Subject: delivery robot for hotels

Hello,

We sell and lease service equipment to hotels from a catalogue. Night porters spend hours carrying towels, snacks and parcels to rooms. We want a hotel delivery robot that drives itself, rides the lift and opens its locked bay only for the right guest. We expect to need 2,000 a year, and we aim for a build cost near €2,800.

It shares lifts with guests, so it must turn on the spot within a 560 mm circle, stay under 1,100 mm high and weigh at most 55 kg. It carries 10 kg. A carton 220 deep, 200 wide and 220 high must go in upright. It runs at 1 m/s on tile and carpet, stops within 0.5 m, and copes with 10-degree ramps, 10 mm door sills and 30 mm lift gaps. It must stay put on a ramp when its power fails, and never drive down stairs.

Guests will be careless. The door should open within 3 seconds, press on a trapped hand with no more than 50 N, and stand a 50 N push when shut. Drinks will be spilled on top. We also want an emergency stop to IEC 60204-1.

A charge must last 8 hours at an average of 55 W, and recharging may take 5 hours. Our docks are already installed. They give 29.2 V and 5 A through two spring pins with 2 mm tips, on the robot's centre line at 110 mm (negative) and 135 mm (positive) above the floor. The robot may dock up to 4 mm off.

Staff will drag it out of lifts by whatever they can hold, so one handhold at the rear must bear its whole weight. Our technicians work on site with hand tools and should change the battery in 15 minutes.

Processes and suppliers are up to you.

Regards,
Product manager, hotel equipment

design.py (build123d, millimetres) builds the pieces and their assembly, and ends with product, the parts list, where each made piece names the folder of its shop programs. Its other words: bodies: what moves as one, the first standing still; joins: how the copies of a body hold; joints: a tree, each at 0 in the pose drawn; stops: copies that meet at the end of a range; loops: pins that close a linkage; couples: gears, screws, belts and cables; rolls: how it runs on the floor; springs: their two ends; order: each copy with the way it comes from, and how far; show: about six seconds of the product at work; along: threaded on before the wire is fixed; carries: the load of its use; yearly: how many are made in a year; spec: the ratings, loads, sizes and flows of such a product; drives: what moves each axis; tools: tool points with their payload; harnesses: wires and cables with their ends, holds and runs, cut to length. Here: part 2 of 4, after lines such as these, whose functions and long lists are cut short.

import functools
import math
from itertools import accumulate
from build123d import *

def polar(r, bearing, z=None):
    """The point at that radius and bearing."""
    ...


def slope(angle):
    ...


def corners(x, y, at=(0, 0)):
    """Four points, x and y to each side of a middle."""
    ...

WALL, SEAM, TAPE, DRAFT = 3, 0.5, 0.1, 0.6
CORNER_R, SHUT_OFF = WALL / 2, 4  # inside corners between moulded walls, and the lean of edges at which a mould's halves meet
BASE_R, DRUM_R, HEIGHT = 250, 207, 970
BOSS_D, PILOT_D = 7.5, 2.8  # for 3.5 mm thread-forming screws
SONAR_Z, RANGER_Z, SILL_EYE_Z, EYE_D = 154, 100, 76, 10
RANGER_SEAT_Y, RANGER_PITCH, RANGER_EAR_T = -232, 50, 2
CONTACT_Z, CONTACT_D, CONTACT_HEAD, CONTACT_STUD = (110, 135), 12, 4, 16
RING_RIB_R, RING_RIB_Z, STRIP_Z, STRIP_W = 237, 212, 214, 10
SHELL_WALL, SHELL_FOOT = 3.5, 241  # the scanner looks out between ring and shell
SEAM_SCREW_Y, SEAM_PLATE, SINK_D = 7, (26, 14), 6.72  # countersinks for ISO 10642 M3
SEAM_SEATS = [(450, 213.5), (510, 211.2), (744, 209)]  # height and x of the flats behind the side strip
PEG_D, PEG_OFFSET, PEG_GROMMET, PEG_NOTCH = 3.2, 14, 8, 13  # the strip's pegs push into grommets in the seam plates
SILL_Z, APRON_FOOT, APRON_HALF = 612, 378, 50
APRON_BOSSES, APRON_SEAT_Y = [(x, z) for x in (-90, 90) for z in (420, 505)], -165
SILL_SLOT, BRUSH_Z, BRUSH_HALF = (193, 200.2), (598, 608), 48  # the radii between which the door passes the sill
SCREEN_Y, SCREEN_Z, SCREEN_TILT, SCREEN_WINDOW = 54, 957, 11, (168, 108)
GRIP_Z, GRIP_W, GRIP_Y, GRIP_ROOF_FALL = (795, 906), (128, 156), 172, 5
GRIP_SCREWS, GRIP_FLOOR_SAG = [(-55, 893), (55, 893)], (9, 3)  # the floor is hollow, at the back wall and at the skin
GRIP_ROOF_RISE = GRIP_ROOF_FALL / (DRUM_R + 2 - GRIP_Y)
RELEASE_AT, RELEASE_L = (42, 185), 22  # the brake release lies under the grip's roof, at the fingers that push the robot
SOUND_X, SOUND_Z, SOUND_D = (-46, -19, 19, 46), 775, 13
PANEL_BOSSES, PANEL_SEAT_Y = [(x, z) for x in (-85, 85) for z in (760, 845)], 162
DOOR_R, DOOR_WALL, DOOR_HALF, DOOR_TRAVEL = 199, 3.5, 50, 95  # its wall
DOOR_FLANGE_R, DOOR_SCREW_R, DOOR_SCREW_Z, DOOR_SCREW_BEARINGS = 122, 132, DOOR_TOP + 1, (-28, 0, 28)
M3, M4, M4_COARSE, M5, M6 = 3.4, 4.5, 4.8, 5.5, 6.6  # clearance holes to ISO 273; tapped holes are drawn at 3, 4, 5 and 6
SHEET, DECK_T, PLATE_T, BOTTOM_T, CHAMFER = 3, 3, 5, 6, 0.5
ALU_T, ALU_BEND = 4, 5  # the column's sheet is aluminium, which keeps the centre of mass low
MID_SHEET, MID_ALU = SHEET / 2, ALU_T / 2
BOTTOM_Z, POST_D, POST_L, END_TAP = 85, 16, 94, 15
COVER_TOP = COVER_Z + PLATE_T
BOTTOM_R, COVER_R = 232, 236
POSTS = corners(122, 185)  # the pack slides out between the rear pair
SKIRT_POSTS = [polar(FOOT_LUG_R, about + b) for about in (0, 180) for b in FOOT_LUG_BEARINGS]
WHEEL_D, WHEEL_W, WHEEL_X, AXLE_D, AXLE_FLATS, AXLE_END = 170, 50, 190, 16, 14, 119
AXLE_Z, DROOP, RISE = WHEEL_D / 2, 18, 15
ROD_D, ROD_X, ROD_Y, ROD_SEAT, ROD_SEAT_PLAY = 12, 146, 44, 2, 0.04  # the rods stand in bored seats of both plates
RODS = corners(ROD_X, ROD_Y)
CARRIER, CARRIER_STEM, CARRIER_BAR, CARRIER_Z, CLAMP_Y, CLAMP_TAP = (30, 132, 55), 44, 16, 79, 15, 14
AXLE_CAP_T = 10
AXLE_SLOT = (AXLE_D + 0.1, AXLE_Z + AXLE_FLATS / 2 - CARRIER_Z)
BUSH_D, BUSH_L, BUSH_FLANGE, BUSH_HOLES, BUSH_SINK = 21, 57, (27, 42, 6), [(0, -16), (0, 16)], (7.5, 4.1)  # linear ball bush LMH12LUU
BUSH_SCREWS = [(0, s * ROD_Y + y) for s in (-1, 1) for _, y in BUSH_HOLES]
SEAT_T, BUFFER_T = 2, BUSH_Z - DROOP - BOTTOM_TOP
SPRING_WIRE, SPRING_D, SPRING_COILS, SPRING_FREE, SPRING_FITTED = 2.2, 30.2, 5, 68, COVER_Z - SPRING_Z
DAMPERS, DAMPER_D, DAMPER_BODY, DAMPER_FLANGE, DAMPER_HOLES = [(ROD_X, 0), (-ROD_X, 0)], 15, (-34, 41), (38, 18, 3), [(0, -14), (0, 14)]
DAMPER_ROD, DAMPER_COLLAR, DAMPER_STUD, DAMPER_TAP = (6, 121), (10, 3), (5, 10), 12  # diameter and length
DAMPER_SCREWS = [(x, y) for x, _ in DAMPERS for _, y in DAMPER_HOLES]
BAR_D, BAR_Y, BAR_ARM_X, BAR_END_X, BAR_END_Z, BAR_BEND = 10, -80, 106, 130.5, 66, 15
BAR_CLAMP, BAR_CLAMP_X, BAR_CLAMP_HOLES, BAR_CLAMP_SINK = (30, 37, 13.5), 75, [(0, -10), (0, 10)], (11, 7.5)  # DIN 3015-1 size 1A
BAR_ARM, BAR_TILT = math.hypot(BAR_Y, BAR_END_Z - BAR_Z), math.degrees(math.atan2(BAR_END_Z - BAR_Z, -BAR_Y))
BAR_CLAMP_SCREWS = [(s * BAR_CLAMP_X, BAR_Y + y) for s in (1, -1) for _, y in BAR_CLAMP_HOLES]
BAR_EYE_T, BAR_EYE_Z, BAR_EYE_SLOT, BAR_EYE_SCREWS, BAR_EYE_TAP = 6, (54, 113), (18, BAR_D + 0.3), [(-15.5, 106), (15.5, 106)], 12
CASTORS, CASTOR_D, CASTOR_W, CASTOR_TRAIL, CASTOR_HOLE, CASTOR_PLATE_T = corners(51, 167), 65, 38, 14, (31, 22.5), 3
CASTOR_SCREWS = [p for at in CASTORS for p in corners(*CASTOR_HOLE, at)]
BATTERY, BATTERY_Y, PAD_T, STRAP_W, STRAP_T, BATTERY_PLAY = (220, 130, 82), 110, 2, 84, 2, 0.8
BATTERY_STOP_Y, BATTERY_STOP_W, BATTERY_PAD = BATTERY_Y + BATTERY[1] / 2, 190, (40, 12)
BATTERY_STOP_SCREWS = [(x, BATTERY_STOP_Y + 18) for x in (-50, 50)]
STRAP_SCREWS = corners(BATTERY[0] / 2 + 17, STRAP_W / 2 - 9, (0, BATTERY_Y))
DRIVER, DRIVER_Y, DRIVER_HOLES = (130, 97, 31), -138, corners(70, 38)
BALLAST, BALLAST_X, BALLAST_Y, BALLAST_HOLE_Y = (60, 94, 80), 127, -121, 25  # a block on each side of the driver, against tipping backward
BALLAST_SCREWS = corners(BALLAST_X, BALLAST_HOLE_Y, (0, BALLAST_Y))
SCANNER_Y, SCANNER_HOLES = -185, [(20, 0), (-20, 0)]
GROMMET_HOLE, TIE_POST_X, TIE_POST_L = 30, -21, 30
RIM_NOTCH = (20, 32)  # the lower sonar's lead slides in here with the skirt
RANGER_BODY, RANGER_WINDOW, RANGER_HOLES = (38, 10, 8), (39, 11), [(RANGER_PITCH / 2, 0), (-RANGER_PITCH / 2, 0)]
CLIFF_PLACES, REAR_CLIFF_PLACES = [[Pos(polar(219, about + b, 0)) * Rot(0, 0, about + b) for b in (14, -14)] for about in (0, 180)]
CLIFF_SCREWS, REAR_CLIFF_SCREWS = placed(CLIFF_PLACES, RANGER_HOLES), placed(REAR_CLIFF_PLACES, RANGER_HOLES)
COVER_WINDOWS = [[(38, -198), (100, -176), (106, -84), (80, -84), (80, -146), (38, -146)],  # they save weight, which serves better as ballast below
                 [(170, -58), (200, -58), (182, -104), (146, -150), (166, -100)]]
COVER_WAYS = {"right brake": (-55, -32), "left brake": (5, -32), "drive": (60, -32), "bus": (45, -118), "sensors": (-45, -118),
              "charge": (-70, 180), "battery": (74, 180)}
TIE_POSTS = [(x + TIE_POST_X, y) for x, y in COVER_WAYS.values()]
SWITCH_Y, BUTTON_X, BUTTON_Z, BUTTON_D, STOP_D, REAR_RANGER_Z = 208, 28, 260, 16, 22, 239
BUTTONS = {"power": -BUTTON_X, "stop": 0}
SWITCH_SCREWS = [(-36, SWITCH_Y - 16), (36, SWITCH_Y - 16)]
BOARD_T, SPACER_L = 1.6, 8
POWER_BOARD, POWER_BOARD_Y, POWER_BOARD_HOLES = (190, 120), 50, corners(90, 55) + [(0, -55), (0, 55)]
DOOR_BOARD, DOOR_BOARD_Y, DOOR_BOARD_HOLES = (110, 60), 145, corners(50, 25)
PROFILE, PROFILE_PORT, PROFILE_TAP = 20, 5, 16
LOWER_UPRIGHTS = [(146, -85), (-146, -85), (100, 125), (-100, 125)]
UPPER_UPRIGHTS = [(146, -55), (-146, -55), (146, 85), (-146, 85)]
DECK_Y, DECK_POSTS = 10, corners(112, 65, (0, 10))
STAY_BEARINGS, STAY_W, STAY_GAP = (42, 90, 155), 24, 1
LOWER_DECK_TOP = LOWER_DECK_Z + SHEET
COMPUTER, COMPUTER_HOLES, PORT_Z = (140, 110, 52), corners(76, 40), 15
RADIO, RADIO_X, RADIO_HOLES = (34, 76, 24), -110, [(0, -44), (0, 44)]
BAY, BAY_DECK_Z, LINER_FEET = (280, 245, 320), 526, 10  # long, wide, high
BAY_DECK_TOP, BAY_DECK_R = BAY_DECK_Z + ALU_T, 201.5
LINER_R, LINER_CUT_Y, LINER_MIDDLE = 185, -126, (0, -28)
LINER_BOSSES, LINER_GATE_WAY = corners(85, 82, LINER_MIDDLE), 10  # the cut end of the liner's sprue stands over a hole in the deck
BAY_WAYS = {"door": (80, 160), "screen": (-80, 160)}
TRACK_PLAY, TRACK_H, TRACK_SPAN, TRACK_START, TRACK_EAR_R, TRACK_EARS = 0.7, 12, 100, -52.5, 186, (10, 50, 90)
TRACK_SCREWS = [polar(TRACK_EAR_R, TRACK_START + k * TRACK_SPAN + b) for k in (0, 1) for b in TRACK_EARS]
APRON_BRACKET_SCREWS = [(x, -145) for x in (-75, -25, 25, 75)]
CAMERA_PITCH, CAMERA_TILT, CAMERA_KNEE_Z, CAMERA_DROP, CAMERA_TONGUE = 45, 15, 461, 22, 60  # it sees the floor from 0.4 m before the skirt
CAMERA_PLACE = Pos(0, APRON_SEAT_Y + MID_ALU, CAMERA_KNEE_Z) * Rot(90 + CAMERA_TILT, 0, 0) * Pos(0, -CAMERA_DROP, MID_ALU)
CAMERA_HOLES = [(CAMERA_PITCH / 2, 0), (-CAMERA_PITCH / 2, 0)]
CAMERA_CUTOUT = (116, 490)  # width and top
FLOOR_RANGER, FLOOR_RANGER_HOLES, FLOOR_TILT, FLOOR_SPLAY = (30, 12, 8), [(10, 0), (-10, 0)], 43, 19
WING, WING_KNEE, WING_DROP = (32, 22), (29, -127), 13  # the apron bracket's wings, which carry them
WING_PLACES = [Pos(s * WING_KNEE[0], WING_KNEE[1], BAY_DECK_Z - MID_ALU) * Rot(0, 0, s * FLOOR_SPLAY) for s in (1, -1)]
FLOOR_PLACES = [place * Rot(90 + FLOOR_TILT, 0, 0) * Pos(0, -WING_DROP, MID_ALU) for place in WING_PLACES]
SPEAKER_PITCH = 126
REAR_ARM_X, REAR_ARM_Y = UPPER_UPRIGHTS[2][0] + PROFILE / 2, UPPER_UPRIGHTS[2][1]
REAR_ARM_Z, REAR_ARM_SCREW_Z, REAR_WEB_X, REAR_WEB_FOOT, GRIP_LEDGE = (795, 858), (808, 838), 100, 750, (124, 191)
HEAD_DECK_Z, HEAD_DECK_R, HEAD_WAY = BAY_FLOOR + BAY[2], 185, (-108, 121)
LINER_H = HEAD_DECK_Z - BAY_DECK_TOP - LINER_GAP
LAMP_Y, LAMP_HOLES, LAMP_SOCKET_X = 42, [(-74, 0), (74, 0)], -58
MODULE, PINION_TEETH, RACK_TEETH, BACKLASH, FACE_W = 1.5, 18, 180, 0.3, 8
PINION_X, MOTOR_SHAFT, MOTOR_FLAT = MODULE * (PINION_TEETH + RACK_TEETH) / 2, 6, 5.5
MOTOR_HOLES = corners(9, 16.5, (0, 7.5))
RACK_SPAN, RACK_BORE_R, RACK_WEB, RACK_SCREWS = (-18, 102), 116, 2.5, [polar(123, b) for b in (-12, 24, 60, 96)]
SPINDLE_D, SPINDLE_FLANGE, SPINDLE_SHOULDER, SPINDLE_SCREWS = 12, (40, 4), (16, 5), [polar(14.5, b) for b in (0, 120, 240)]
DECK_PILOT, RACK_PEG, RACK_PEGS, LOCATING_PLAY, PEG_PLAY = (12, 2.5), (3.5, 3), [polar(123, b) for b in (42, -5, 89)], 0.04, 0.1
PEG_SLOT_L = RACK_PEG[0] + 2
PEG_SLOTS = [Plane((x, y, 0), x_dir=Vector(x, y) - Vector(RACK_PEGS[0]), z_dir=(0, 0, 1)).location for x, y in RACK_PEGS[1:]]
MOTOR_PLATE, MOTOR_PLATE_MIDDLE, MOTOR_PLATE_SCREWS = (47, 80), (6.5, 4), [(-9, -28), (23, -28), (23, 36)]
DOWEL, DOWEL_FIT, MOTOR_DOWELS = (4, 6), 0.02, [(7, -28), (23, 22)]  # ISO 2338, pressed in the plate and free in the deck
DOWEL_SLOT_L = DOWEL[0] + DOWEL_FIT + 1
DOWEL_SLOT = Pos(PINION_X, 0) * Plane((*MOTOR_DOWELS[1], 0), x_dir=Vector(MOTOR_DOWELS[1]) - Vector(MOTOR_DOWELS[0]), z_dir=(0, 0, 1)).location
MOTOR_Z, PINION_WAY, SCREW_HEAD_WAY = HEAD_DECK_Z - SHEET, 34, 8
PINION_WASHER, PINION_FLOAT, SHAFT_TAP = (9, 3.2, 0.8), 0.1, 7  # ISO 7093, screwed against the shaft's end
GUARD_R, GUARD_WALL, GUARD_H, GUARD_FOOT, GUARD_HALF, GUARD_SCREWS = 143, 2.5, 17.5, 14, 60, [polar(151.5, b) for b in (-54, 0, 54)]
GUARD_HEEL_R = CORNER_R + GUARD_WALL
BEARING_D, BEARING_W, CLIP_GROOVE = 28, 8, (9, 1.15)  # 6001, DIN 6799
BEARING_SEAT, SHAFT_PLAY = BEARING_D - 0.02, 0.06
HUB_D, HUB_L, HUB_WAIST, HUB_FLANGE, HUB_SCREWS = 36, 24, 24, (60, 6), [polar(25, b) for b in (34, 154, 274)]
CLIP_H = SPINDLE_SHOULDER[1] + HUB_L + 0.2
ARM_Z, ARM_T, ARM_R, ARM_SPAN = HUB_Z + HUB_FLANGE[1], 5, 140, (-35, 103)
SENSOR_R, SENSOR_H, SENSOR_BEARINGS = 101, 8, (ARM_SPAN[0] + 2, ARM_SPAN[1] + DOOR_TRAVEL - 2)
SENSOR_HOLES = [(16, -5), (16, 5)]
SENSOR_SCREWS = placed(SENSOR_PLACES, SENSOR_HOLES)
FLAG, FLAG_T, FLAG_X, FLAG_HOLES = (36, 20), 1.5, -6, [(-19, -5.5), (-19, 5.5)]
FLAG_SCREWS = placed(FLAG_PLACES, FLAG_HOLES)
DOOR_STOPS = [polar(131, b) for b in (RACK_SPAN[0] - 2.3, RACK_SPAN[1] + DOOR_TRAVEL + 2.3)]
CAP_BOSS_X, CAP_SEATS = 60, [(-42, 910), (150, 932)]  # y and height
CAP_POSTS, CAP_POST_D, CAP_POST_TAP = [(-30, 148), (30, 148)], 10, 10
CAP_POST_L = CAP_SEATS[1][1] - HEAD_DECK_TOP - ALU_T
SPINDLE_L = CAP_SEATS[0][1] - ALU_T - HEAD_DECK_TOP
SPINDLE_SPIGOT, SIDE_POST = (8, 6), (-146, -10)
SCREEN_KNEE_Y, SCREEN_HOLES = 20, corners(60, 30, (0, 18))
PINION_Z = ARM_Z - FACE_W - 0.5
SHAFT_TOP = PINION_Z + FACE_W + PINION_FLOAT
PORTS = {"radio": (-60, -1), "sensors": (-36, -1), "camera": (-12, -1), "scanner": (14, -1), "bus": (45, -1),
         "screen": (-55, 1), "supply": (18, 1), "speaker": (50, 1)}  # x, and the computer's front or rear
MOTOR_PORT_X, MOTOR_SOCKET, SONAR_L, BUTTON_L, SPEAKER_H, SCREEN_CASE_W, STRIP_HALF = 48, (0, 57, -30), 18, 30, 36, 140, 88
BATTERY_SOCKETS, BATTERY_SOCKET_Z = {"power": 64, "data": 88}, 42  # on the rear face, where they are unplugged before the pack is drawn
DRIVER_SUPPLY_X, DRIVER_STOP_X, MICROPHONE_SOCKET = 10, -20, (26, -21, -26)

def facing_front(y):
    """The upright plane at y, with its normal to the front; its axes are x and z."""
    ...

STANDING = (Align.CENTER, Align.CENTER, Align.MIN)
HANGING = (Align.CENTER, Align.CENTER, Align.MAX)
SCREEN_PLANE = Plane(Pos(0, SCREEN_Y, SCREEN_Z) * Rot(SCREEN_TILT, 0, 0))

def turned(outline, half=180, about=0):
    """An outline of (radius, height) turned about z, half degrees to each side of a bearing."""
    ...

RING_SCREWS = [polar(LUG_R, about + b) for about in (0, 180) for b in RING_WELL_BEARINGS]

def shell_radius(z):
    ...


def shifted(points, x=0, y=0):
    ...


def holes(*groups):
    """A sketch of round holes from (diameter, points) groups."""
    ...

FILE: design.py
def folded(plane, middle_line, width, thickness=SHEET, radius=None):
    """A strip bent along a middle line; the inside radius is one thickness unless given."""
    points = [Vector(p) for p in middle_line]
    ways = [(b - a).normalized() for a, b in zip(points, points[1:])]
    setbacks = [0, *(((radius or thickness) + thickness / 2) * slope(u.get_angle(v) / 2) for u, v in zip(ways, ways[1:])), 0]
    sides = [[(a + way * lead + out, b - way * tail + out) for a, b, way, lead, tail in zip(points, points[1:], ways, setbacks, setbacks[1:])
              for out in [Vector(-way.Y, way.X) * s * thickness / 2]] for s in (1, -1)]
    with BuildPart() as strip:
        with BuildSketch(plane):
            with BuildLine():
                for flats in sides:
                    for flat in flats:
                        Line(*flat)
                    for (_, end), (start, _), way in zip(flats, flats[1:], ways):
                        TangentArc(end, start, tangent=way)
                for k in (0, -1):
                    Line(sides[0][k][k], sides[1][k][k])
            make_face()
        extrude(amount=width / 2, both=True)
    return strip.part


def make_bottom_plate(bored=True):
    # hands reach it under the skirt and leads pass its windows; the cut edges are broken 0.3 on both faces, and drawn sharp
    with BuildPart() as plate:
        with BuildSketch():
            Circle(BOTTOM_R)
            for s in (1, -1):  # room for the wheel, the carrier's stem, the bar's arm and the motor's leads
                with Locations((s * (WHEEL_X + 21), 0)):
                    RectangleRounded(100, WHEEL_D + 14, 8, mode=Mode.SUBTRACT)
                with Locations((s * ROD_X, 0)):
                    Rectangle(80, CARRIER_STEM + 8, mode=Mode.SUBTRACT)
                with Locations((s * 82, -17)):
                    RectangleRounded(84, CARRIER_STEM + 42, 12, mode=Mode.SUBTRACT)
            with Locations((0, -BOTTOM_R)):
                RectangleRounded(RIM_NOTCH[0], 2 * RIM_NOTCH[1], 6, mode=Mode.SUBTRACT)
            with Locations(*CLIFF_PLACES):
                Rectangle(*RANGER_WINDOW, mode=Mode.SUBTRACT)
            with Locations(*REAR_CLIFF_PLACES):
                SlotCenterToCenter(RANGER_PITCH, RANGER_WINDOW[1] + 1, mode=Mode.SUBTRACT)
            add(holes((M6, POSTS + RODS + BALLAST_SCREWS), (6, BAR_CLAMP_SCREWS), (5, CASTOR_SCREWS),
                      (4, STRAP_SCREWS + BATTERY_STOP_SCREWS + shifted(DRIVER_HOLES, y=DRIVER_Y) + SKIRT_POSTS + CLIFF_SCREWS)), mode=Mode.SUBTRACT)
        extrude(amount=BOTTOM_T)
        if bored:
            with Locations(*[(x, y, BOTTOM_T) for x, y in RODS]):
                Cylinder((ROD_D + ROD_SEAT_PLAY) / 2, 2 * ROD_SEAT, mode=Mode.SUBTRACT)
    return plate.part


def make_cover_plate(bored=True):
    with BuildSketch() as windows:
        for outline in COVER_WINDOWS:
            Polygon(*outline, align=None)
        fillet(windows.vertices(), 3)
        mirror(about=Plane.YZ)
    with BuildPart() as plate:
        with BuildSketch():
            Circle(COVER_R)
            with Locations((WHEEL_X, 0), (-WHEEL_X, 0)):
                RectangleRounded(WHEEL_W + 8, 80, 8, mode=Mode.SUBTRACT)
            add(windows.sketch, mode=Mode.SUBTRACT)
            add(holes((DAMPER_D + 1, DAMPERS), (4, DAMPER_SCREWS)), mode=Mode.SUBTRACT)
            add(holes((M6, POSTS + RODS + DECK_POSTS + LOWER_UPRIGHTS), (4, RING_SCREWS + SWITCH_SCREWS), (3.6, shifted(SCANNER_HOLES, y=SCANNER_Y)),
                      (3, shifted(POWER_BOARD_HOLES, y=POWER_BOARD_Y)), (GROMMET_HOLE, COVER_WAYS.values()), (3, TIE_POSTS)), mode=Mode.SUBTRACT)
        extrude(amount=PLATE_T)
        if bored:
            with Locations(*RODS):
                Cylinder((ROD_D + ROD_SEAT_PLAY) / 2, 2 * ROD_SEAT, mode=Mode.SUBTRACT)
    return plate.part


def make_axle_cap():
    with BuildPart() as cap:
        with BuildSketch():
            Rectangle(CARRIER[0], CARRIER_STEM + 4)
            add(holes((M6, [(0, -CLAMP_Y), (0, CLAMP_Y)])), mode=Mode.SUBTRACT)
        extrude(amount=AXLE_CAP_T)
    return cap.part


def make_roll_bar():
    """A torsion bar with two arms, whose ends point out into the carriers' eyes."""
    half = [(BAR_ARM_X, 0), (BAR_ARM_X, BAR_ARM), (BAR_END_X, BAR_ARM)]
    with BuildPart() as bar:
        with BuildLine():
            FilletPolyline(*[(-x, y) for x, y in half[::-1]], *half, radius=BAR_BEND)
        with BuildSketch(Plane.YZ.offset(-BAR_END_X)), Locations((BAR_ARM, 0)):
            Circle(BAR_D / 2)
        sweep()
        chamfer(bar.faces().filter_by(GeomType.PLANE).edges(), CHAMFER)
    return bar.part


def make_bar_eye():
    """Straddles the axle on the carrier's inner face; the bar's end slides in its slot."""
    low, high = BAR_EYE_Z
    with BuildPart() as eye:
        with BuildSketch():
            with Locations((0, (low + high) / 2)):
                RectangleRounded(CARRIER_STEM, high - low, 4)
            with Locations((0, BAR_END_Z)):
                SlotOverall(*BAR_EYE_SLOT, mode=Mode.SUBTRACT)
            SlotCenterPoint((0, high), (0, AXLE_Z), AXLE_D + 1, mode=Mode.SUBTRACT)
            add(holes((M4, BAR_EYE_SCREWS)), mode=Mode.SUBTRACT)
        extrude(amount=BAR_EYE_T)
    return eye.part


def make_battery_strap():
    """A hat that the pack slides under, with a padded lip before it."""
    mid = STRAP_T / 2
    x, y, top = BATTERY[0] / 2 + BATTERY_PLAY + mid, BATTERY[1] / 2 + PAD_T + mid, BATTERY[2] + BATTERY_PLAY + mid
    with BuildPart() as strap:
        add(folded(Plane.XZ, [(-x - 24, mid), (-x, mid), (-x, top), (x, top), (x, mid), (x + 24, mid)], STRAP_W, STRAP_T))
        add(folded(Plane.YZ, [(-y, top - 20), (-y, top), (0, top)], 50, STRAP_T))
        extrude(holes((M4, shifted(STRAP_SCREWS, y=-BATTERY_Y))), STRAP_T, mode=Mode.SUBTRACT)
    return strap.part


def make_battery_stop():
    """Stands behind the pack and carries the rear cliff rangers; without it the pack slides out to the rear."""
    chassis = Plane((0, -BATTERY_STOP_Y, 0))
    with BuildPart() as stop:
        add(folded(Plane.YZ, [(BOTTOM_R - BATTERY_STOP_Y + 1, MID_SHEET), (MID_SHEET, MID_SHEET), (MID_SHEET, 30)], BATTERY_STOP_W))
        with Locations(chassis):
            Cylinder(BOTTOM_R, 100, mode=Mode.INTERSECT)
        with BuildSketch(chassis):
            add(holes((M4, BATTERY_STOP_SCREWS), (4, REAR_CLIFF_SCREWS)))
            with Locations(*REAR_CLIFF_PLACES):
                Rectangle(*RANGER_WINDOW)
        extrude(amount=SHEET, mode=Mode.SUBTRACT)
    return stop.part


def make_battery_pad():
    with BuildPart() as pad:
        with BuildSketch():
            RectangleRounded(*BATTERY_PAD, 3)
        extrude(amount=PAD_T + 1)  # squeezed by a third, it keeps the pack against the stop
    return pad.part


def make_switch_panel():
    with BuildPart() as panel:
        add(folded(Plane.YZ, [(-24, MID_SHEET), (-MID_SHEET, MID_SHEET), (-MID_SHEET, 96)], 92))
        extrude(holes((M4, shifted(SWITCH_SCREWS, y=-SWITCH_Y))), SHEET, mode=Mode.SUBTRACT)
        with BuildSketch(Plane.XZ):
            add(holes(*[((BUTTON_D if x else STOP_D) + 0.2, [(x, BUTTON_Z - COVER_TOP)]) for x in BUTTONS.values()], (4, shifted(RANGER_HOLES, y=REAR_RANGER_Z - COVER_TOP))))
            with Locations((0, REAR_RANGER_Z - COVER_TOP)):
                Rectangle(*RANGER_WINDOW)
        extrude(amount=SHEET, mode=Mode.SUBTRACT)
    return panel.part


def make_lower_deck():
    """Carries the computer; six stays back the shells' hem against a kick."""
    reach = shell_radius(LOWER_DECK_TOP) - SHELL_WALL - STAY_GAP
    with BuildPart() as deck:
        with BuildSketch():
            with Locations(*[Pos(0, -DECK_Y) * Rot(0, 0, s * b) * Pos(0, -reach / 2) for b in STAY_BEARINGS for s in (1, -1)]):
                RectangleRounded(STAY_W, reach, 3)
            RectangleRounded(262, 154, 12)
            with GridLocations(22, 1, 5, 1):
                SlotOverall(80, 10, rotation=90, mode=Mode.SUBTRACT)
            add(holes((M6, shifted(DECK_POSTS, y=-DECK_Y)), (3, COMPUTER_HOLES + shifted(RADIO_HOLES, x=RADIO_X))), mode=Mode.SUBTRACT)
        extrude(amount=SHEET)
    return deck.part


def make_bay_deck():
    """Carries the bay and the door's track; its two tabs carry the shells."""
    seat_z, seat_x = SEAM_SEATS[1]
    x, z = seat_x - MID_ALU, seat_z - BAY_DECK_Z
    with BuildPart() as deck:
        Cylinder(BAY_DECK_R, ALU_T, align=STANDING)
        add(folded(Plane.XZ, [(-x, z - 7), (-x, MID_ALU), (x, MID_ALU), (x, z - 7)], SEAM_PLATE[0], ALU_T, ALU_BEND))
        extrude(holes((M6, LOWER_UPRIGHTS + UPPER_UPRIGHTS), (M4, LINER_BOSSES), (LINER_GATE_WAY, [LINER_MIDDLE]), (GROMMET_HOLE, BAY_WAYS.values()),
                      (3, APRON_BRACKET_SCREWS + TRACK_SCREWS + shifted(DOOR_BOARD_HOLES, y=DOOR_BOARD_Y))), ALU_T, mode=Mode.SUBTRACT)
        extrude(Plane.YZ * holes((3, [(-SEAM_SCREW_Y, z), (SEAM_SCREW_Y, z)])), BASE_R, both=True, mode=Mode.SUBTRACT)
    return deck.part


def make_seam_plate():
    with BuildPart() as plate:
        with BuildSketch():
            with Locations((0, PEG_OFFSET / 2 + 1)):
                RectangleRounded(SEAM_PLATE[0], SEAM_PLATE[1] + PEG_OFFSET + 2, 3)
            add(holes((3, [(-SEAM_SCREW_Y, 0), (SEAM_SCREW_Y, 0)]), (PEG_GROMMET, [(0, PEG_OFFSET)])), mode=Mode.SUBTRACT)
        extrude(amount=SHEET)
    return plate.part


def make_apron_bracket():
    """Hangs under the bay deck and carries the apron; its tongue tilts the depth camera to the floor, and its wings aim the floor rangers."""
    knee, tongue = Vector(MID_ALU, CAMERA_KNEE_Z - BAY_DECK_Z), Vector(polar(CAMERA_DROP + 12, CAMERA_TILT))
    column = Pos(0, -APRON_SEAT_Y, -BAY_DECK_Z)
    with BuildPart() as bracket:
        add(folded(Plane.YZ, [(28, -MID_ALU), (MID_ALU, -MID_ALU), (MID_ALU, -116)], 198, ALU_T, ALU_BEND))
        with Locations((0, 0, CAMERA_CUTOUT[1] - BAY_DECK_Z)):
            Box(CAMERA_CUTOUT[0], 20, 100, align=HANGING, mode=Mode.SUBTRACT)
        add(folded(Plane.YZ, [(MID_ALU, -20), knee, knee + tongue], CAMERA_TONGUE, ALU_T, ALU_BEND))
        with Locations(*[column * place for place in WING_PLACES]):
            add(folded(Plane.YZ, [(-18, 0), (0, 0), polar(WING[1], FLOOR_TILT)], WING[0], ALU_T, ALU_BEND))
        extrude(holes((M3, shifted(APRON_BRACKET_SCREWS, y=-APRON_SEAT_Y))), -ALU_T, mode=Mode.SUBTRACT)
        extrude(Plane.XZ * holes((M4, shifted(APRON_BOSSES, y=-BAY_DECK_Z))), -ALU_T, mode=Mode.SUBTRACT)
        for place, points in [(CAMERA_PLACE, CAMERA_HOLES), *((place, FLOOR_RANGER_HOLES) for place in FLOOR_PLACES)]:
            extrude(column * place * holes((M3, points)), -ALU_T, mode=Mode.SUBTRACT)
    return bracket.part


def make_rear_bracket():
    """Carries the rear panel and the speaker. Its ledge lies on the grip's roof, and its arms lead a lift into the rear uprights.

    It is drawn lying on its web: y is the height, and z points to the front.
    """
    (low, high), (ledge_w, ledge_y) = REAR_ARM_Z, GRIP_LEDGE
    x, reach = REAR_ARM_X + MID_ALU, PANEL_SEAT_Y - REAR_ARM_Y
    arm = [(REAR_WEB_X, MID_ALU), (x, MID_ALU + x - REAR_WEB_X), (x, reach + PROFILE / 2)]
    ledge = [(GRIP_Z[1] + WALL + (y - DRUM_R - 2) * GRIP_ROOF_RISE + MID_ALU * math.hypot(1, GRIP_ROOF_RISE), PANEL_SEAT_Y - y) for y in (PANEL_SEAT_Y - MID_ALU, ledge_y)]
    with BuildPart() as bracket:
        add(folded(facing_front((low + high) / 2), [(-u, v) for u, v in arm[::-1]] + arm, high - low, ALU_T, ALU_BEND))
        add(folded(Plane.YZ, [(low, MID_ALU), *ledge], ledge_w, ALU_T, ALU_BEND))
        with BuildSketch(), Locations((0, low)):
            RectangleRounded(2 * (REAR_WEB_X - 7), 2 * (low - REAR_WEB_FOOT), 4)
        extrude(amount=ALU_T)
        notch = Pos(RELEASE_AT[0] - 14, GRIP_Z[1], PANEL_SEAT_Y - RELEASE_AT[1] + 12)  # room for the release button's nut
        with Locations(notch * Rot(math.degrees(math.atan(GRIP_ROOF_RISE)), 0, 0)):
            Box(ledge_w, 30, 30, align=(Align.MIN, Align.CENTER, Align.MAX), mode=Mode.SUBTRACT)
        extrude(holes((M4, PANEL_BOSSES), (3, GRIP_SCREWS + [(s * SPEAKER_PITCH / 2, SOUND_Z) for s in (1, -1)])), ALU_T, mode=Mode.SUBTRACT)
        extrude(Plane.YZ * holes((M5, [(z, reach) for z in REAR_ARM_SCREW_Z])), BASE_R, both=True, mode=Mode.SUBTRACT)
    return bracket.part


def make_head_deck(bored=True):
    # its rim lies over the open bay and is broken 0.3 from below; the edge is drawn sharp
    with BuildPart() as deck:
        with BuildSketch():
            Circle(HEAD_DECK_R)
            with Locations((0, PANEL_SEAT_Y - ALU_T - 2)):
                Rectangle(300, 50, align=(Align.CENTER, Align.MIN), mode=Mode.SUBTRACT)
            add(holes((M6, UPPER_UPRIGHTS), (M4, [SIDE_POST] + CAP_POSTS), (M3, SPINDLE_SCREWS + DOOR_STOPS),
                      (DECK_PILOT[0] - 2, [(0, 0)]), (13, [(LAMP_SOCKET_X, LAMP_Y)]), (3, GUARD_SCREWS + SENSOR_SCREWS + shifted(LAMP_HOLES, y=LAMP_Y)),
                      (GROMMET_HOLE, [HEAD_WAY])), mode=Mode.SUBTRACT)
            with Locations((PINION_X, 0)):
                add(holes((PINION_WAY, [(0, 0)]), (SCREW_HEAD_WAY, MOTOR_HOLES[1::2]), (3, MOTOR_PLATE_SCREWS)), mode=Mode.SUBTRACT)
        extrude(amount=DECK_T)
        if bored:
            with BuildSketch():
                add(holes((DECK_PILOT[0], [(0, 0)]), (DOWEL[0] + DOWEL_FIT, shifted(MOTOR_DOWELS[:1], x=PINION_X))))
                with Locations(DOWEL_SLOT):
                    SlotOverall(DOWEL_SLOT_L, DOWEL[0] + DOWEL_FIT)
            extrude(amount=DECK_T, mode=Mode.SUBTRACT)
    return deck.part


def make_motor_plate():
    """Carries the door's motor under the head deck."""
    with BuildPart() as plate:
        with BuildSketch():
            with Locations(MOTOR_PLATE_MIDDLE):
                RectangleRounded(*MOTOR_PLATE, 5)
            add(holes((DECK_PILOT[0], [(0, 0)]), (M3, MOTOR_HOLES + MOTOR_PLATE_SCREWS), (DOWEL[0] - DOWEL_FIT, MOTOR_DOWELS)), mode=Mode.SUBTRACT)
        extrude(amount=SHEET)
    return plate.part


def make_sensor_flag():
    with BuildPart() as flag:
        with BuildSketch():
            with Locations((FLAG_X, 0)):
                RectangleRounded(*FLAG, 2)
            add(holes((M3, FLAG_HOLES)), mode=Mode.SUBTRACT)
        extrude(amount=FLAG_T)
    return flag.part


def make_door_arm(bored=True):
    """The fan from the hub to the door's brow, with the rack under its rim."""
    first, last = ARM_SPAN
    with BuildPart() as arm:
        with BuildSketch():
            with BuildLine():
                Polyline(polar(ARM_R, first), (0, 0), polar(ARM_R, last))
                ThreePointArc(*(polar(ARM_R, b) for b in (last, (first + last) / 2, first)))
            make_face()
            Circle(HUB_FLANGE[0] / 2 + 4)
            add(holes((HUB_D - 2, [(0, 0)]), (M4, HUB_SCREWS), (4, RACK_SCREWS + [polar(DOOR_SCREW_R, b) for b in DOOR_SCREW_BEARINGS]),
                      (3, FLAG_SCREWS), (40, [polar(72, first + (last - first) * k / 6) for k in (1, 3, 5)])), mode=Mode.SUBTRACT)
        extrude(amount=ARM_T)
        if bored:
            with BuildSketch():
                add(holes((HUB_D, [(0, 0)]), (RACK_PEG[0], RACK_PEGS[:1])))
                with Locations(*PEG_SLOTS):
                    SlotOverall(PEG_SLOT_L, RACK_PEG[0])
            extrude(amount=ARM_T, mode=Mode.SUBTRACT)
    return arm.part


SCREEN_DEPTH = -SCREEN_PLANE.to_local_coords(Vector(0, SCREEN_KNEE_Y, CAP_SEATS[0][1])).Z


def make_screen_bracket():
    """Presses the screen into the cap, and stands on the door's spindle and three posts."""
    (front_y, front_z), (rear_y, rear_z) = CAP_SEATS
    knee, rise = SCREEN_KNEE_Y + MID_ALU * slope(SCREEN_TILT / 2), rear_z - front_z
    with BuildPart() as bracket:
        add(folded(Plane.YZ, shifted([(front_y - 8, 0), (knee, 0), (knee + rise / slope(SCREEN_TILT), rise), (rear_y + 8, rise)], y=-MID_ALU),
                   2 * CAP_BOSS_X + 18, ALU_T, ALU_BEND))
        with BuildSketch():
            SlotCenterPoint((SIDE_POST[0] + 50, SIDE_POST[1]), SIDE_POST, 26)
        extrude(amount=-ALU_T)
        fixings = [SIDE_POST] + CAP_POSTS + [(s * CAP_BOSS_X, y) for y in (front_y, rear_y) for s in (1, -1)]
        extrude(holes((SPINDLE_SPIGOT[0] + 0.4, [(0, 0)]), (M4, fixings)), 30, both=True, mode=Mode.SUBTRACT)
        with BuildSketch(Pos(0, 0, -front_z) * SCREEN_PLANE.location):
            add(holes((M3, SCREEN_HOLES)))
            with Locations((0, 14)):
                RectangleRounded(84, 60, 10)
        extrude(amount=-60, mode=Mode.SUBTRACT)
    return bracket.part


# ---------------------------------------------------------------- machined pieces
def tapped_hole(d, pitch, depth):
    """A blind thread down from z = 0: tapped to a depth, drilled three pitches further."""
    core, floor = (d - pitch) / 2, depth + 3 * pitch
    return turned([(0, 0), (d / 2, 0), (d / 2, -depth), (core, -depth), (core, -floor), (0, -floor - core * slope(31))])


def pillar(d, length, thread, pitch, depth):
    """A round bar with chamfered ends, tapped in both."""
    with BuildPart() as bar:
        Cylinder(d / 2, length, align=STANDING)
        chamfer(bar.edges().filter_by(GeomType.CIRCLE), CHAMFER)
        with Locations(Pos(0, 0, length), Rot(180, 0, 0)):
            add(tapped_hole(thread, pitch, depth), mode=Mode.SUBTRACT)
    return bar.part


def make_post():
    return pillar(POST_D, POST_L, 6, 1, END_TAP)


def make_guide_rod():
    """Cut from linear shafting, which is sold hardened and ground to h6."""
    return pillar(ROD_D, POST_L + 2 * ROD_SEAT, 6, 1, END_TAP)


def make_cap_post():
    return pillar(CAP_POST_D, CAP_POST_L, 4, 0.7, CAP_POST_TAP)


def make_side_post():
    return pillar(CAP_POST_D, SPINDLE_L, 4, 0.7, CAP_POST_TAP)

def profile_outline():
    """The uprights' section: a 20 mm square with a 6 mm T-slot in each side."""
    half = PROFILE / 2
    side = [(half, 1 - half), (half, -3), (half - 2, -3), (half - 2, -5.2), (half - 3.4, -5.2), (half - 4.6, -4)]
    side += [(x, -y) for x, y in side[::-1]]
    return [(c * x - s * y, s * x + c * y) for c, s in ((1, 0), (0, 1), (-1, 0), (0, -1)) for x, y in side]


def upright(length):
    with BuildPart() as bar:
        with BuildSketch():
            Polygon(*profile_outline(), align=None)
            Circle(PROFILE_PORT / 2, mode=Mode.SUBTRACT)
        extrude(amount=length)
        with Locations((0, 0, 0), (0, 0, length)):
            Cylinder(3, 2 * PROFILE_TAP, mode=Mode.SUBTRACT)
    return bar.part


def make_lower_upright():
    return upright(BAY_DECK_Z - COVER_TOP)


def make_upper_upright():
    return upright(HEAD_DECK_Z - BAY_DECK_TOP)


def make_rear_upright():
    """An upper upright that is tapped across for the rear bracket."""
    with BuildPart() as bar:
        add(make_upper_upright())
        extrude(Plane.YZ * holes((5, [(0, z - BAY_DECK_TOP) for z in REAR_ARM_SCREW_Z])), PROFILE, both=True, mode=Mode.SUBTRACT)
    return bar.part


def make_wheel_carrier():
    """A tee: the bar holds two long ball bushes, and the stem's slot takes the axle's flats."""
    thick, long, high = CARRIER
    with BuildPart() as carrier:
        Box(thick, CARRIER_STEM, high, align=STANDING)
        with Locations((0, 0, high)):
            Box(thick, long, CARRIER_BAR, align=HANGING)
        Box(thick, *AXLE_SLOT, align=STANDING, mode=Mode.SUBTRACT)
        with Locations((0, -ROD_Y, 0), (0, ROD_Y, 0)):
            Cylinder(BUSH_D / 2, high, align=STANDING, mode=Mode.SUBTRACT)
        chamfer(carrier.edges().filter_by(GeomType.CIRCLE).group_by(Axis.Z)[0], CHAMFER)
        with Locations(*[Pos(0, y, 0) * Rot(180, 0, 0) for y in (-CLAMP_Y, CLAMP_Y)]):
            add(tapped_hole(6, 1, CLAMP_TAP), mode=Mode.SUBTRACT)
        extrude(holes((4, BUSH_SCREWS)), high, mode=Mode.SUBTRACT)
        with Locations((0, 0, high)):
            add(tapped_hole(DAMPER_STUD[0], 0.8, DAMPER_TAP), mode=Mode.SUBTRACT)
        with Locations(*[Pos(-thick / 2, y, z - CARRIER_Z) * Rot(0, -90, 0) for y, z in BAR_EYE_SCREWS]):
            add(tapped_hole(4, 0.7, BAR_EYE_TAP), mode=Mode.SUBTRACT)
    return carrier.part


def make_ballast():
    """A length of flat bar, tapped from below and hollowed over the end of a skirt post's stud, on either side."""
    x, y = SKIRT_POSTS[1][0] - BALLAST_X, SKIRT_POSTS[1][1] - BALLAST_Y
    with BuildPart() as block:
        Box(*BALLAST, align=STANDING)
        with Locations(*[Pos(0, s * BALLAST_HOLE_Y, 0) * Rot(180, 0, 0) for s in (1, -1)]):
            add(tapped_hole(6, 1, END_TAP), mode=Mode.SUBTRACT)
        extrude(holes((8, [(x, y), (-x, y)])), 2, mode=Mode.SUBTRACT)
    return block.part


def make_door_spindle():
    with BuildPart() as spindle:
        for d, length in (SPINDLE_FLANGE, SPINDLE_SHOULDER, (SPINDLE_D, SPINDLE_L), (SPINDLE_SPIGOT[0], SPINDLE_L + SPINDLE_SPIGOT[1])):
            Cylinder(d / 2, length, align=STANDING)
        Cylinder((DECK_PILOT[0] - LOCATING_PLAY) / 2, DECK_PILOT[1], align=HANGING)
        levels = spindle.edges().filter_by(GeomType.CIRCLE).group_by(Axis.Z)
        chamfer([levels[k].sort_by(SortBy.RADIUS)[-1] for k in (0, -2, -1)], CHAMFER)
        with Locations((0, 0, CLIP_H)):
            add(tube(SPINDLE_D + 2, *CLIP_GROOVE), mode=Mode.SUBTRACT)
        extrude(holes((3, SPINDLE_SCREWS)), SPINDLE_L, mode=Mode.SUBTRACT)
    return spindle.part


def make_door_hub():
    with BuildPart() as hub:
        for d, length in (HUB_FLANGE, (HUB_D - LOCATING_PLAY, HUB_L)):
            Cylinder(d / 2, length, align=STANDING)
        Cylinder(HUB_WAIST / 2, HUB_L, align=STANDING, mode=Mode.SUBTRACT)
        with Locations((0, 0, 0), (0, 0, HUB_L)):
            Cylinder(BEARING_SEAT / 2, 2 * BEARING_W, mode=Mode.SUBTRACT)
        levels = hub.edges().filter_by(GeomType.CIRCLE).group_by(Axis.Z)
        chamfer(levels[0] + levels[-1], CHAMFER)
        extrude(holes((4, HUB_SCREWS)), HUB_FLANGE[1], mode=Mode.SUBTRACT)
    return hub.part


def make_charging_contact():
    with BuildPart() as contact:
        Cylinder(CONTACT_D / 2, CONTACT_HEAD, align=HANGING)
        Cylinder(2.5, CONTACT_STUD, align=STANDING)
        ends = contact.edges().filter_by(GeomType.CIRCLE).sort_by(Axis.Z)
        chamfer([ends[0], ends[-1]], CHAMFER)
    return contact.part


def tube(outside, bore, length):
    with BuildPart() as ring:
        with BuildSketch():
            Circle(outside / 2)
            Circle(bore / 2, mode=Mode.SUBTRACT)
        extrude(amount=length)
    return ring.part


def make_spring():
    # the coils are drawn as the tube that they fill
    return tube(SPRING_D, SPRING_D - 2 * SPRING_WIRE, SPRING_FITTED)


def make_buffer():
    return tube(24, ROD_D - 0.3, BUFFER_T)


# ---------------------------------------------------------------- hidden mouldings, gears and boards
def make_spring_seat():
    """Centres the spring round the bush; its sleeve meets the cover plate at the end of the wheel's rise."""
    top = SEAT_T + SPRING_FITTED - RISE
    with BuildPart() as seat:
        with BuildSketch(Plane.XZ):
            Polygon((11, 0), (15.5, 0), (15.4, SEAT_T), (12.7, SEAT_T), (12.35, top), (10.65, top), align=None)
        revolve(axis=Axis.Z)
    return seat.part


def liner_body(inset, top):
    """The bay's tub above the bay deck, or with an inset the room in it."""
    with BuildPart() as body:
        for z in (LINER_FEET + inset, top):
            g = (z - LINER_FEET - WALL) * slope(DRAFT) - inset
            r, x, rear = LINER_R + g, BAY[1] / 2 + WALL + g, BAY[0] - LINER_R + 2 * WALL + g
            y = -math.sqrt(r * r - x * x)
            with BuildSketch(Plane.XY.offset(z)) as outline:
                with BuildLine():
                    Polyline((x, y), (x, rear), (-x, rear), (-x, y))
                    ThreePointArc((-x, y), (0, -r), (x, y))
                make_face()
                fillet(outline.vertices().group_by(Axis.Y)[-1], 30 + g)
                fillet(outline.vertices().group_by(Axis.Y)[0], 16 + g)
        loft()
        fillet(body.faces().sort_by(Axis.Z)[0].edges(), 9 - inset)
    return body.part


def liner_mouth(grow=0):
    """The opening in the tub's front, from the sill up; or the same, grown backward and downward."""
    sill, y = SILL_Z - BAY_DECK_TOP - grow, LINER_CUT_Y + grow
    with BuildPart() as opening:
        with BuildSketch(Plane.YZ) as outline:
            Polygon((-300, sill), (y, sill), (y + 400 * slope(SHUT_OFF), sill + 400), (-300, sill + 400), align=None)
            fillet(outline.vertices().sort_by_distance((y, sill))[0], CORNER_R + grow)
        extrude(amount=BASE_R, both=True)
    return opening.part


def liner_frame():
    """The sill's ledge and two jambs, which reach out from the tub to the door's inner face."""
    foot, r = SILL_Z - BAY_DECK_TOP - WALL, SILL_SLOT[0]
    with BuildPart() as frame:
        with Locations((0, 0, foot)):
            Cone(r, r - (LINER_H - foot) * slope(0.8), LINER_H - foot, align=STANDING)
        add(liner_mouth(WALL), mode=Mode.INTERSECT)
    return frame.part


def liner_feet():
    """Bosses and ribs that carry the floor on the deck."""
    with BuildPart() as feet:
        for z, thick in ((0, 1.4), (LINER_FEET + 1, 1.8)):
            with BuildSketch(Plane.XY.offset(z)), Locations(LINER_MIDDLE):
                Rectangle(thick, 220 + thick)
                with GridLocations(1, 82, 1, 3):
                    Rectangle(170 + thick, thick)
        loft()
        with Locations(LINER_MIDDLE):  # the sprue's stub
            Cone(2.3, 2.6, LINER_FEET + 1, align=STANDING)
        with Locations(*LINER_BOSSES):
            Cone(BOSS_D / 2, BOSS_D / 2 + 0.2, LINER_FEET + 1, align=STANDING)
    return feet.part


def make_bay_liner():
    with BuildPart() as liner:
        add(liner_body(0, LINER_H))
        add(liner_frame())
        fillet([edge for edge in liner.edges(Select.NEW) if edge.center().Z < LINER_H - WALL], CORNER_R)
        add(liner_feet())
        add(liner_body(WALL, LINER_H + 1), mode=Mode.SUBTRACT)
        add(liner_mouth(), mode=Mode.SUBTRACT)
        extrude(holes((PILOT_D, LINER_BOSSES)), LINER_FEET + 0.8, mode=Mode.SUBTRACT)
    return liner.part


def make_door_track():
    """Half of the groove that guides the door's lower edge."""
    inner, outer, lean = DOOR_R - DOOR_WALL - TRACK_PLAY, DOOR_R + TRACK_PLAY, 0.2
    with BuildPart() as track:
        add(turned([(inner - WALL, 0), (outer + WALL, 0), (outer + WALL - lean, TRACK_H), (outer + lean, TRACK_H), (outer, WALL), (inner, WALL),
                    (inner - lean, TRACK_H), (inner - WALL + lean, TRACK_H)], TRACK_SPAN / 2 - 0.1, TRACK_SPAN / 2))
        with BuildSketch(), Locations(*[Pos(polar(TRACK_EAR_R, b, 0)) * Rot(0, 0, b) for b in TRACK_EARS]):
            with Locations((0, -1.5)):
                RectangleRounded(12, 12, 1.5)
            Circle(M3 / 2, mode=Mode.SUBTRACT)
        extrude(amount=WALL)
    return track.part


def make_finger_guard():
    """Stands on the head deck under the door's brow, and shuts the gears off from the open bay."""
    r, t = GUARD_R, GUARD_WALL
    with BuildPart() as guard:
        with BuildSketch(Plane.XZ.rotated((0, 0, -GUARD_HALF - 91))) as section:
            Polygon((r, 0), (r + GUARD_FOOT, 0), (r + GUARD_FOOT, t), (r + t + 0.2, t), (r + t, GUARD_H), (r + 0.2, GUARD_H), align=None)
            fillet(section.vertices().sort_by_distance((r + t, t))[0], GUARD_HEEL_R - t)
            fillet(section.vertices().sort_by_distance((r, 0))[0], GUARD_HEEL_R)
        revolve(axis=Axis.Z, revolution_arc=2 * (GUARD_HALF + 1))
        for s in (1, -1):  # the ends lean in by the draft
            split(bisect_by=Plane((0, 0, 0), z_dir=polar(1, s * (GUARD_HALF + 90), slope(1))), keep=Keep.BOTTOM)
        extrude(holes((M3, GUARD_SCREWS)), t, mode=Mode.SUBTRACT)
    return guard.part


def tooth_edges(teeth, bearings):
    """Involute teeth of 20 degrees at those bearings, from the middle of the gap before to that behind."""
    pitch_r, step = MODULE * teeth / 2, 180 / teeth
    base_r, root_r, tip_r = pitch_r * math.cos(math.radians(20)), pitch_r - 1.25 * MODULE, pitch_r + MODULE

    def half_width(r):
        involute = [math.tan(a) - a for a in (math.radians(20), math.acos(min(base_r / r, 1)))]
        return math.degrees((math.pi * MODULE - BACKLASH) / 4 / pitch_r + involute[0] - involute[1])

    flank = (max(base_r, root_r), pitch_r, tip_r)
    with BuildLine() as outline:
        for b in bearings:
            for s in (1, -1):
                Line(polar(root_r, b + s * step), polar(root_r, b + s * half_width(root_r)))
                if base_r > root_r:
                    Line(*(polar(r, b + s * half_width(r)) for r in (root_r, base_r)))
                ThreePointArc(*(polar(r, b + s * half_width(r)) for r in flank))
            Line(*(polar(tip_r, b + s * half_width(tip_r)) for s in (1, -1)))
    return outline.edges()


def make_door_pinion():
    teeth = tooth_edges(PINION_TEETH, [270 + 360 * k / PINION_TEETH for k in range(PINION_TEETH)])
    with BuildPart() as pinion:
        with BuildSketch():
            make_face(teeth)
            add(motor_shaft_section(), mode=Mode.SUBTRACT)
        extrude(amount=FACE_W, dir=(0, 0, 1))
    return pinion.part


def make_door_rack():
    first, last = RACK_SPAN
    root_r, middle, half = MODULE * (RACK_TEETH / 2 - 1.25), (first + last) / 2, (last - first) / 2
    teeth = tooth_edges(RACK_TEETH, range(first + 1, last, 360 // RACK_TEETH))
    with BuildPart() as rack:
        with BuildSketch():
            with BuildLine():
                add(teeth)
                Line(polar(root_r, first), polar(RACK_BORE_R, first))
                ThreePointArc(*(polar(RACK_BORE_R, b) for b in (first, middle, last)))
                Line(polar(RACK_BORE_R, last), polar(root_r, last))
            make_face()
        extrude(amount=FACE_W, dir=(0, 0, 1))
        add(turned([(100, 0), (root_r - RACK_WEB, 0), (root_r - RACK_WEB - 0.2, FACE_W - RACK_WEB), (100, FACE_W - RACK_WEB)], half + 2, middle), mode=Mode.SUBTRACT)
        extrude(holes((M4_COARSE, RACK_SCREWS)), FACE_W, mode=Mode.SUBTRACT)
        extrude(Plane.XY.offset(FACE_W) * holes((RACK_PEG[0] - PEG_PLAY, RACK_PEGS)), RACK_PEG[1])
        chamfer(rack.edges().group_by(Axis.Z)[-1], CHAMFER)
    return rack.part


def bare_board(size, fixings):
    with BuildPart() as board:
        with BuildSketch():
            Rectangle(*size)
            add(holes((3.2, fixings)), mode=Mode.SUBTRACT)
        extrude(amount=BOARD_T)
    return board.part


def make_power_board():
    return bare_board(POWER_BOARD, POWER_BOARD_HOLES)


def make_door_board():
    return bare_board(DOOR_BOARD, DOOR_BOARD_HOLES)


# ---------------------------------------------------------------- bought units
def make_hub_motor_stator():
    """Axle, wound stator and spring-applied brake of a 6.5 inch hub servo motor; the axle points to -x."""
    with BuildPart() as stator:
        with BuildSketch(Plane.YZ):
            Circle(AXLE_D / 2)
        extrude(amount=AXLE_END - WHEEL_X)
        with Locations(*[(AXLE_END - WHEEL_X, 0, s * (AXLE_FLATS / 2 + 2)) for s in (1, -1)]):
            Box(2 * (ROD_X - AXLE_END) + CARRIER[0], 20, 4, mode=Mode.SUBTRACT)  # the flats end at the carrier
        Cylinder(AXLE_D / 2, 42, rotation=(0, 90, 0))
        Cylinder(52, 26, rotation=(0, 90, 0))
    return stator.part


def make_hub_motor_wheel():
    """Its rotor, with bearings, magnets and tyre."""
    half, r, bore = WHEEL_W / 2, WHEEL_D / 2, AXLE_D / 2 + 0.03
    with BuildPart() as wheel:
        with BuildSketch() as section:
            Polygon((-half, bore), (-13.1, bore), (-13.1, 53), (13.1, 53), (13.1, bore), (21.5, bore), (21.5, 0), (half, 0), (half, 22), (half - 5, 28), (half - 5, 60), (half, 64),
                    (half, r), (-half, r), (-half, 64), (5 - half, 60), (5 - half, 28), (-half, 22), align=None)
            fillet(section.vertices().group_by(Axis.Y)[-1], 12)
        revolve(axis=Axis.X)
    return wheel.part


def make_bush():
    wide, long, thick = BUSH_FLANGE
    with BuildPart() as bush:
        with BuildSketch():
            Circle(long / 2)
            Rectangle(wide, long, mode=Mode.INTERSECT)
        extrude(amount=thick)
        Cylinder(BUSH_D / 2 - 0.01, BUSH_L, align=STANDING)
        extrude(holes((ROD_D + 0.03, [(0, 0)]), (M4, BUSH_HOLES)), BUSH_L, mode=Mode.SUBTRACT)
        extrude(holes((BUSH_SINK[0], BUSH_HOLES)), BUSH_SINK[1], mode=Mode.SUBTRACT)
    return bush.part


def make_damper():
    """Its flange stands on z = 0, and is screwed down once the rod has lined it up."""
    (low, high), (long, wide, thick) = DAMPER_BODY, DAMPER_FLANGE
    with BuildPart() as damper:
        with BuildSketch():
            SlotOverall(long, wide, rotation=90)
            add(holes((M4_COARSE, DAMPER_HOLES)), mode=Mode.SUBTRACT)
        extrude(amount=thick)
        with Locations((0, 0, low)):
            Cylinder(DAMPER_D / 2, high - low, align=STANDING)
            Cylinder(DAMPER_ROD[0] / 2 + 0.03, high - low, align=STANDING, mode=Mode.SUBTRACT)
    return damper.part


def make_damper_rod():
    """Runs right through the body; a key in its top screws it into the carrier."""
    with BuildPart() as rod:
        for d, length in (DAMPER_ROD, DAMPER_COLLAR):
            Cylinder(d / 2, length, align=STANDING)
        Cylinder(DAMPER_STUD[0] / 2, DAMPER_STUD[1], align=HANGING)
        chamfer(rod.edges().sort_by(Axis.Z)[0], CHAMFER)
        with BuildSketch(Plane.XY.offset(DAMPER_ROD[1])):
            RegularPolygon(1.5, 6, major_radius=False)
        extrude(amount=-3, mode=Mode.SUBTRACT)
    return rod.part


def make_bar_clamp():
    """Half of a bearing block; the bar's axis is x."""
    with BuildPart() as half:
        Box(*BAR_CLAMP, align=STANDING)
        Cylinder(BAR_D / 2 + 0.1, BAR_CLAMP[0], rotation=(0, 90, 0), mode=Mode.SUBTRACT)
        with Locations(*[(x, y, BAR_CLAMP[2]) for x, y in BAR_CLAMP_HOLES]):
            CounterBoreHole(M6 / 2, BAR_CLAMP_SINK[0] / 2, BAR_CLAMP_SINK[1])
    return half.part


def make_castor_plate():
    with BuildPart() as plate:
        with BuildSketch():
            RectangleRounded(76, 60, 6)
            add(holes((M5, corners(*CASTOR_HOLE))), mode=Mode.SUBTRACT)
        extrude(amount=-CASTOR_PLATE_T)
        Cylinder(20, 9, align=HANGING)
        Cylinder(5, 15, align=HANGING)
    return plate.part


def make_castor_fork():
    axle = (CASTOR_TRAIL, CASTOR_D / 2 - BOTTOM_Z)
    with BuildPart() as fork:
        with Locations((0, 0, -9.05)):
            Cylinder(20, 8, align=HANGING)
        with BuildSketch(Plane.YZ):
            Polygon((-16, -16), (axle[0] - 12, axle[1] - 6), (axle[0] + 12, axle[1] - 6), (axle[0] + 12, axle[1] + 12), (17, -16), align=None)
        extrude(amount=4.9, both=True)
        with Locations((0, *axle)):
            Cylinder(12, 9.8, rotation=(0, 90, 0))
            Cylinder(4.03, 20, rotation=(0, 90, 0), mode=Mode.SUBTRACT)
        Cylinder(5.03, 15.1, align=HANGING, mode=Mode.SUBTRACT)
    return fork.part


def make_castor_wheel():
    """Twin wheels on their axle."""
    half, r = CASTOR_W / 2, CASTOR_D / 2
    with BuildPart() as wheel:
        with BuildSketch() as section:
            Polygon((-half, 0), (half, 0), (half, r), (5, r), (5, 4), (-5, 4), (-5, r), (-half, r), align=None)
            fillet(section.vertices().group_by(Axis.Y)[-1], 4)
        revolve(axis=Axis.X)
    return wheel.part


def make_battery():
    with BuildPart() as pack:
        Box(*BATTERY, align=STANDING)
        fillet(pack.edges().filter_by(Axis.Z), 6)
        with Locations(*[(x, BATTERY[1] / 2, BATTERY_SOCKET_Z) for x in BATTERY_SOCKETS.values()]):
            Box(18, 4, 12)
        with BuildSketch(Plane.XY.offset(BATTERY[2] - 26)), Locations((0, BATTERY[1] / 2)):  # the pull loop
            RectangleRounded(80, 44, 10)
            RectangleRounded(76, 40, 8, mode=Mode.SUBTRACT)
        extrude(amount=16)
    return pack.part


def flanged_case(size, fixings, hole, sockets, fins=0):
    """An electronic unit's case on a mounting flange; a socket is (x, y, z, width)."""
    with BuildPart() as case:
        with BuildSketch():
            RectangleRounded(*(max(size[k], 2 * max(p[k] for p in fixings) + 10) for k in (0, 1)), 2)
            add(holes((hole, fixings)), mode=Mode.SUBTRACT)
        extrude(amount=DECK_T)
        Box(*size, align=STANDING)
        if fins:
            with Locations((0, 0, size[2])), GridLocations(8, 1, fins, 1):
                Box(5, size[1], size[2] * 0.5, mode=Mode.SUBTRACT)
        for x, y, z, width in sockets:
            with Locations((x, y, z)):
                Box(width, *((10, 2) if z == size[2] else (2, 12)))
    return case.part


def make_motor_driver():
    rear = DRIVER[1] / 2
    bus = (COVER_WAYS["bus"][0], COVER_WAYS["bus"][1] - DRIVER_Y, DRIVER[2], 14)
    ports = [(x, rear, PORT_Z, width) for x, width in ((MOTOR_PORT_X, 26), (-MOTOR_PORT_X, 26), (DRIVER_SUPPLY_X, 19), (DRIVER_STOP_X, 9))]
    return flanged_case(DRIVER, DRIVER_HOLES, M4, ports + [bus], 8)


def make_computer():
    return flanged_case(COMPUTER, COMPUTER_HOLES, M3, [(x, side * COMPUTER[1] / 2, PORT_Z, 17) for x, side in PORTS.values()], 16)


def make_radio():
    with BuildPart() as radio:
        add(flanged_case(RADIO, RADIO_HOLES, M3, [(0, -RADIO[1] / 2, PORT_Z, 13)]))
        with Locations((0, -24, RADIO[2]), (0, 24, RADIO[2])):
            Cylinder(5, 25, align=STANDING)
            Cone(4.5, 3, 110, align=STANDING)  # whip aerials
    return radio.part


def make_laser_scanner():
    with BuildPart() as scanner:
        Box(50, 50, 36, align=STANDING)
        fillet(scanner.edges().filter_by(Axis.Z), 5)
        add(turned([(0, 36), (23, 36), (20, 62), (22, 62), (21, 70), (0, 70)]))
        extrude(holes((3, SCANNER_HOLES)), 6, mode=Mode.SUBTRACT)
    return scanner.part


def make_depth_camera():
    with BuildPart() as camera:
        with BuildSketch():
            SlotOverall(90, 25)
        extrude(amount=25)
        extrude(holes((3, CAMERA_HOLES)), 5, mode=Mode.SUBTRACT)
        with Locations(*[(x, 0, 25) for x in (-32, -17, 10, 32)]):
            Cylinder(4.5, 1, mode=Mode.SUBTRACT)
    return camera.part


def make_sonar():
    with BuildPart() as sonar:
        Cylinder(EYE_D / 2 - 0.08, 6, align=HANGING)
        with Locations((0, 0, -4)):
            Cylinder(7, SONAR_L - 4, align=HANGING)
    return sonar.part


def make_ranger():
    with BuildPart() as ranger:
        with BuildSketch():
            SlotOverall(RANGER_PITCH + 10, 10)
            add(holes((M4, RANGER_HOLES)), mode=Mode.SUBTRACT)
        extrude(amount=-RANGER_EAR_T)
        Box(*RANGER_BODY, align=STANDING)
        Box(10, 6, 6, align=HANGING)
    return ranger.part


def make_floor_ranger():
    with BuildPart() as ranger:
        Box(*FLOOR_RANGER, align=STANDING)
        extrude(holes((3, FLOOR_RANGER_HOLES)), 5, mode=Mode.SUBTRACT)
        with Locations(*[(x, 0, FLOOR_RANGER[2]) for x in (-2.5, 2.5)]):
            Cylinder(2, 1, mode=Mode.SUBTRACT)
    return ranger.part


def make_led_strip():
    r = RING_RIB_R + 0.05
    return turned([(r, STRIP_Z), (r + 2, STRIP_Z), (r + 2.2, STRIP_Z + STRIP_W), (r + 0.2, STRIP_Z + STRIP_W)], STRIP_HALF)


def panel_button(d, head_d, head_h, neck, length=BUTTON_L):
    """A button for a panel hole of IEC 60947-5-1; the panel's face is z = 0."""
    with BuildPart() as button:
        with Locations((0, 0, neck)):
            Cylinder(head_d / 2, head_h, align=STANDING)
        fillet(button.edges().sort_by(Axis.Z)[-1], head_h / 2)
        Cylinder(d / 2 + 1.5, neck, align=STANDING)
        Cylinder(d / 2, 12, align=HANGING)
        Cylinder(d / 2 - 1, length, align=HANGING)
    return button.part


def make_door_motor():
    """A size 370 worm gearmotor with a Hall encoder; its mounting face is z = 0."""
    with BuildPart() as motor:
        with Locations((0, 8, 0)):
            Box(32, 46, 26, align=HANGING)
        with Locations((0, 47, -13.5)):
            Cylinder(12.2, 32, rotation=(90, 0, 0))
        with Locations(MOTOR_SOCKET):
            Box(15, 8, 10, align=STANDING)
        Cylinder((DECK_PILOT[0] - LOCATING_PLAY) / 2, DECK_PILOT[1], align=STANDING)
        extrude(holes((3, MOTOR_HOLES)), -6, mode=Mode.SUBTRACT)
        Cylinder(MOTOR_SHAFT / 2 + 0.02, 40.1, mode=Mode.SUBTRACT)
    return motor.part


def motor_shaft_section(less=0):
    with BuildSketch() as section:
        Circle((MOTOR_SHAFT - less) / 2)
        with Locations((MOTOR_FLAT - less / 2, 0)):
            Rectangle(MOTOR_SHAFT, MOTOR_SHAFT, mode=Mode.SUBTRACT)
    return section.sketch


def make_door_motor_shaft():
    with BuildPart() as shaft:
        with Locations((0, 0, PINION_Z - MOTOR_Z)):
            Cylinder(MOTOR_SHAFT / 2, 20 + PINION_Z - MOTOR_Z, align=HANGING)
        extrude(motor_shaft_section(SHAFT_PLAY), SHAFT_TOP - MOTOR_Z)
        with Locations((0, 0, SHAFT_TOP - MOTOR_Z)):
            Cylinder(1.5, SHAFT_TAP, align=HANGING, mode=Mode.SUBTRACT)
    return shaft.part


def make_door_sensor():
    with BuildPart() as sensor:
        with BuildSketch():
            with Locations((6, 0)):
                RectangleRounded(30, 18, 1)
            add(holes((M3, SENSOR_HOLES)), mode=Mode.SUBTRACT)
        extrude(amount=SENSOR_H)
        with Locations((21, 0, 5)):
            Box(20, 20, 10, align=STANDING, mode=Mode.SUBTRACT)
    return sensor.part


def make_door_stop():
    with BuildPart() as stop:
        Cylinder(5, 10, align=STANDING)
        Cylinder(1.5, 4, align=STANDING, mode=Mode.SUBTRACT)
    return stop.part


def make_bay_lamp():
    with BuildPart() as lamp:
        with BuildSketch():
            SlotOverall(160, 16)
            add(holes((M3, LAMP_HOLES)), mode=Mode.SUBTRACT)
        extrude(amount=-DECK_T)
        Box(134, 14, 8, align=HANGING)
        with Locations((LAMP_SOCKET_X, 0)):
            Box(8, 6, 6, align=STANDING)
    return lamp.part
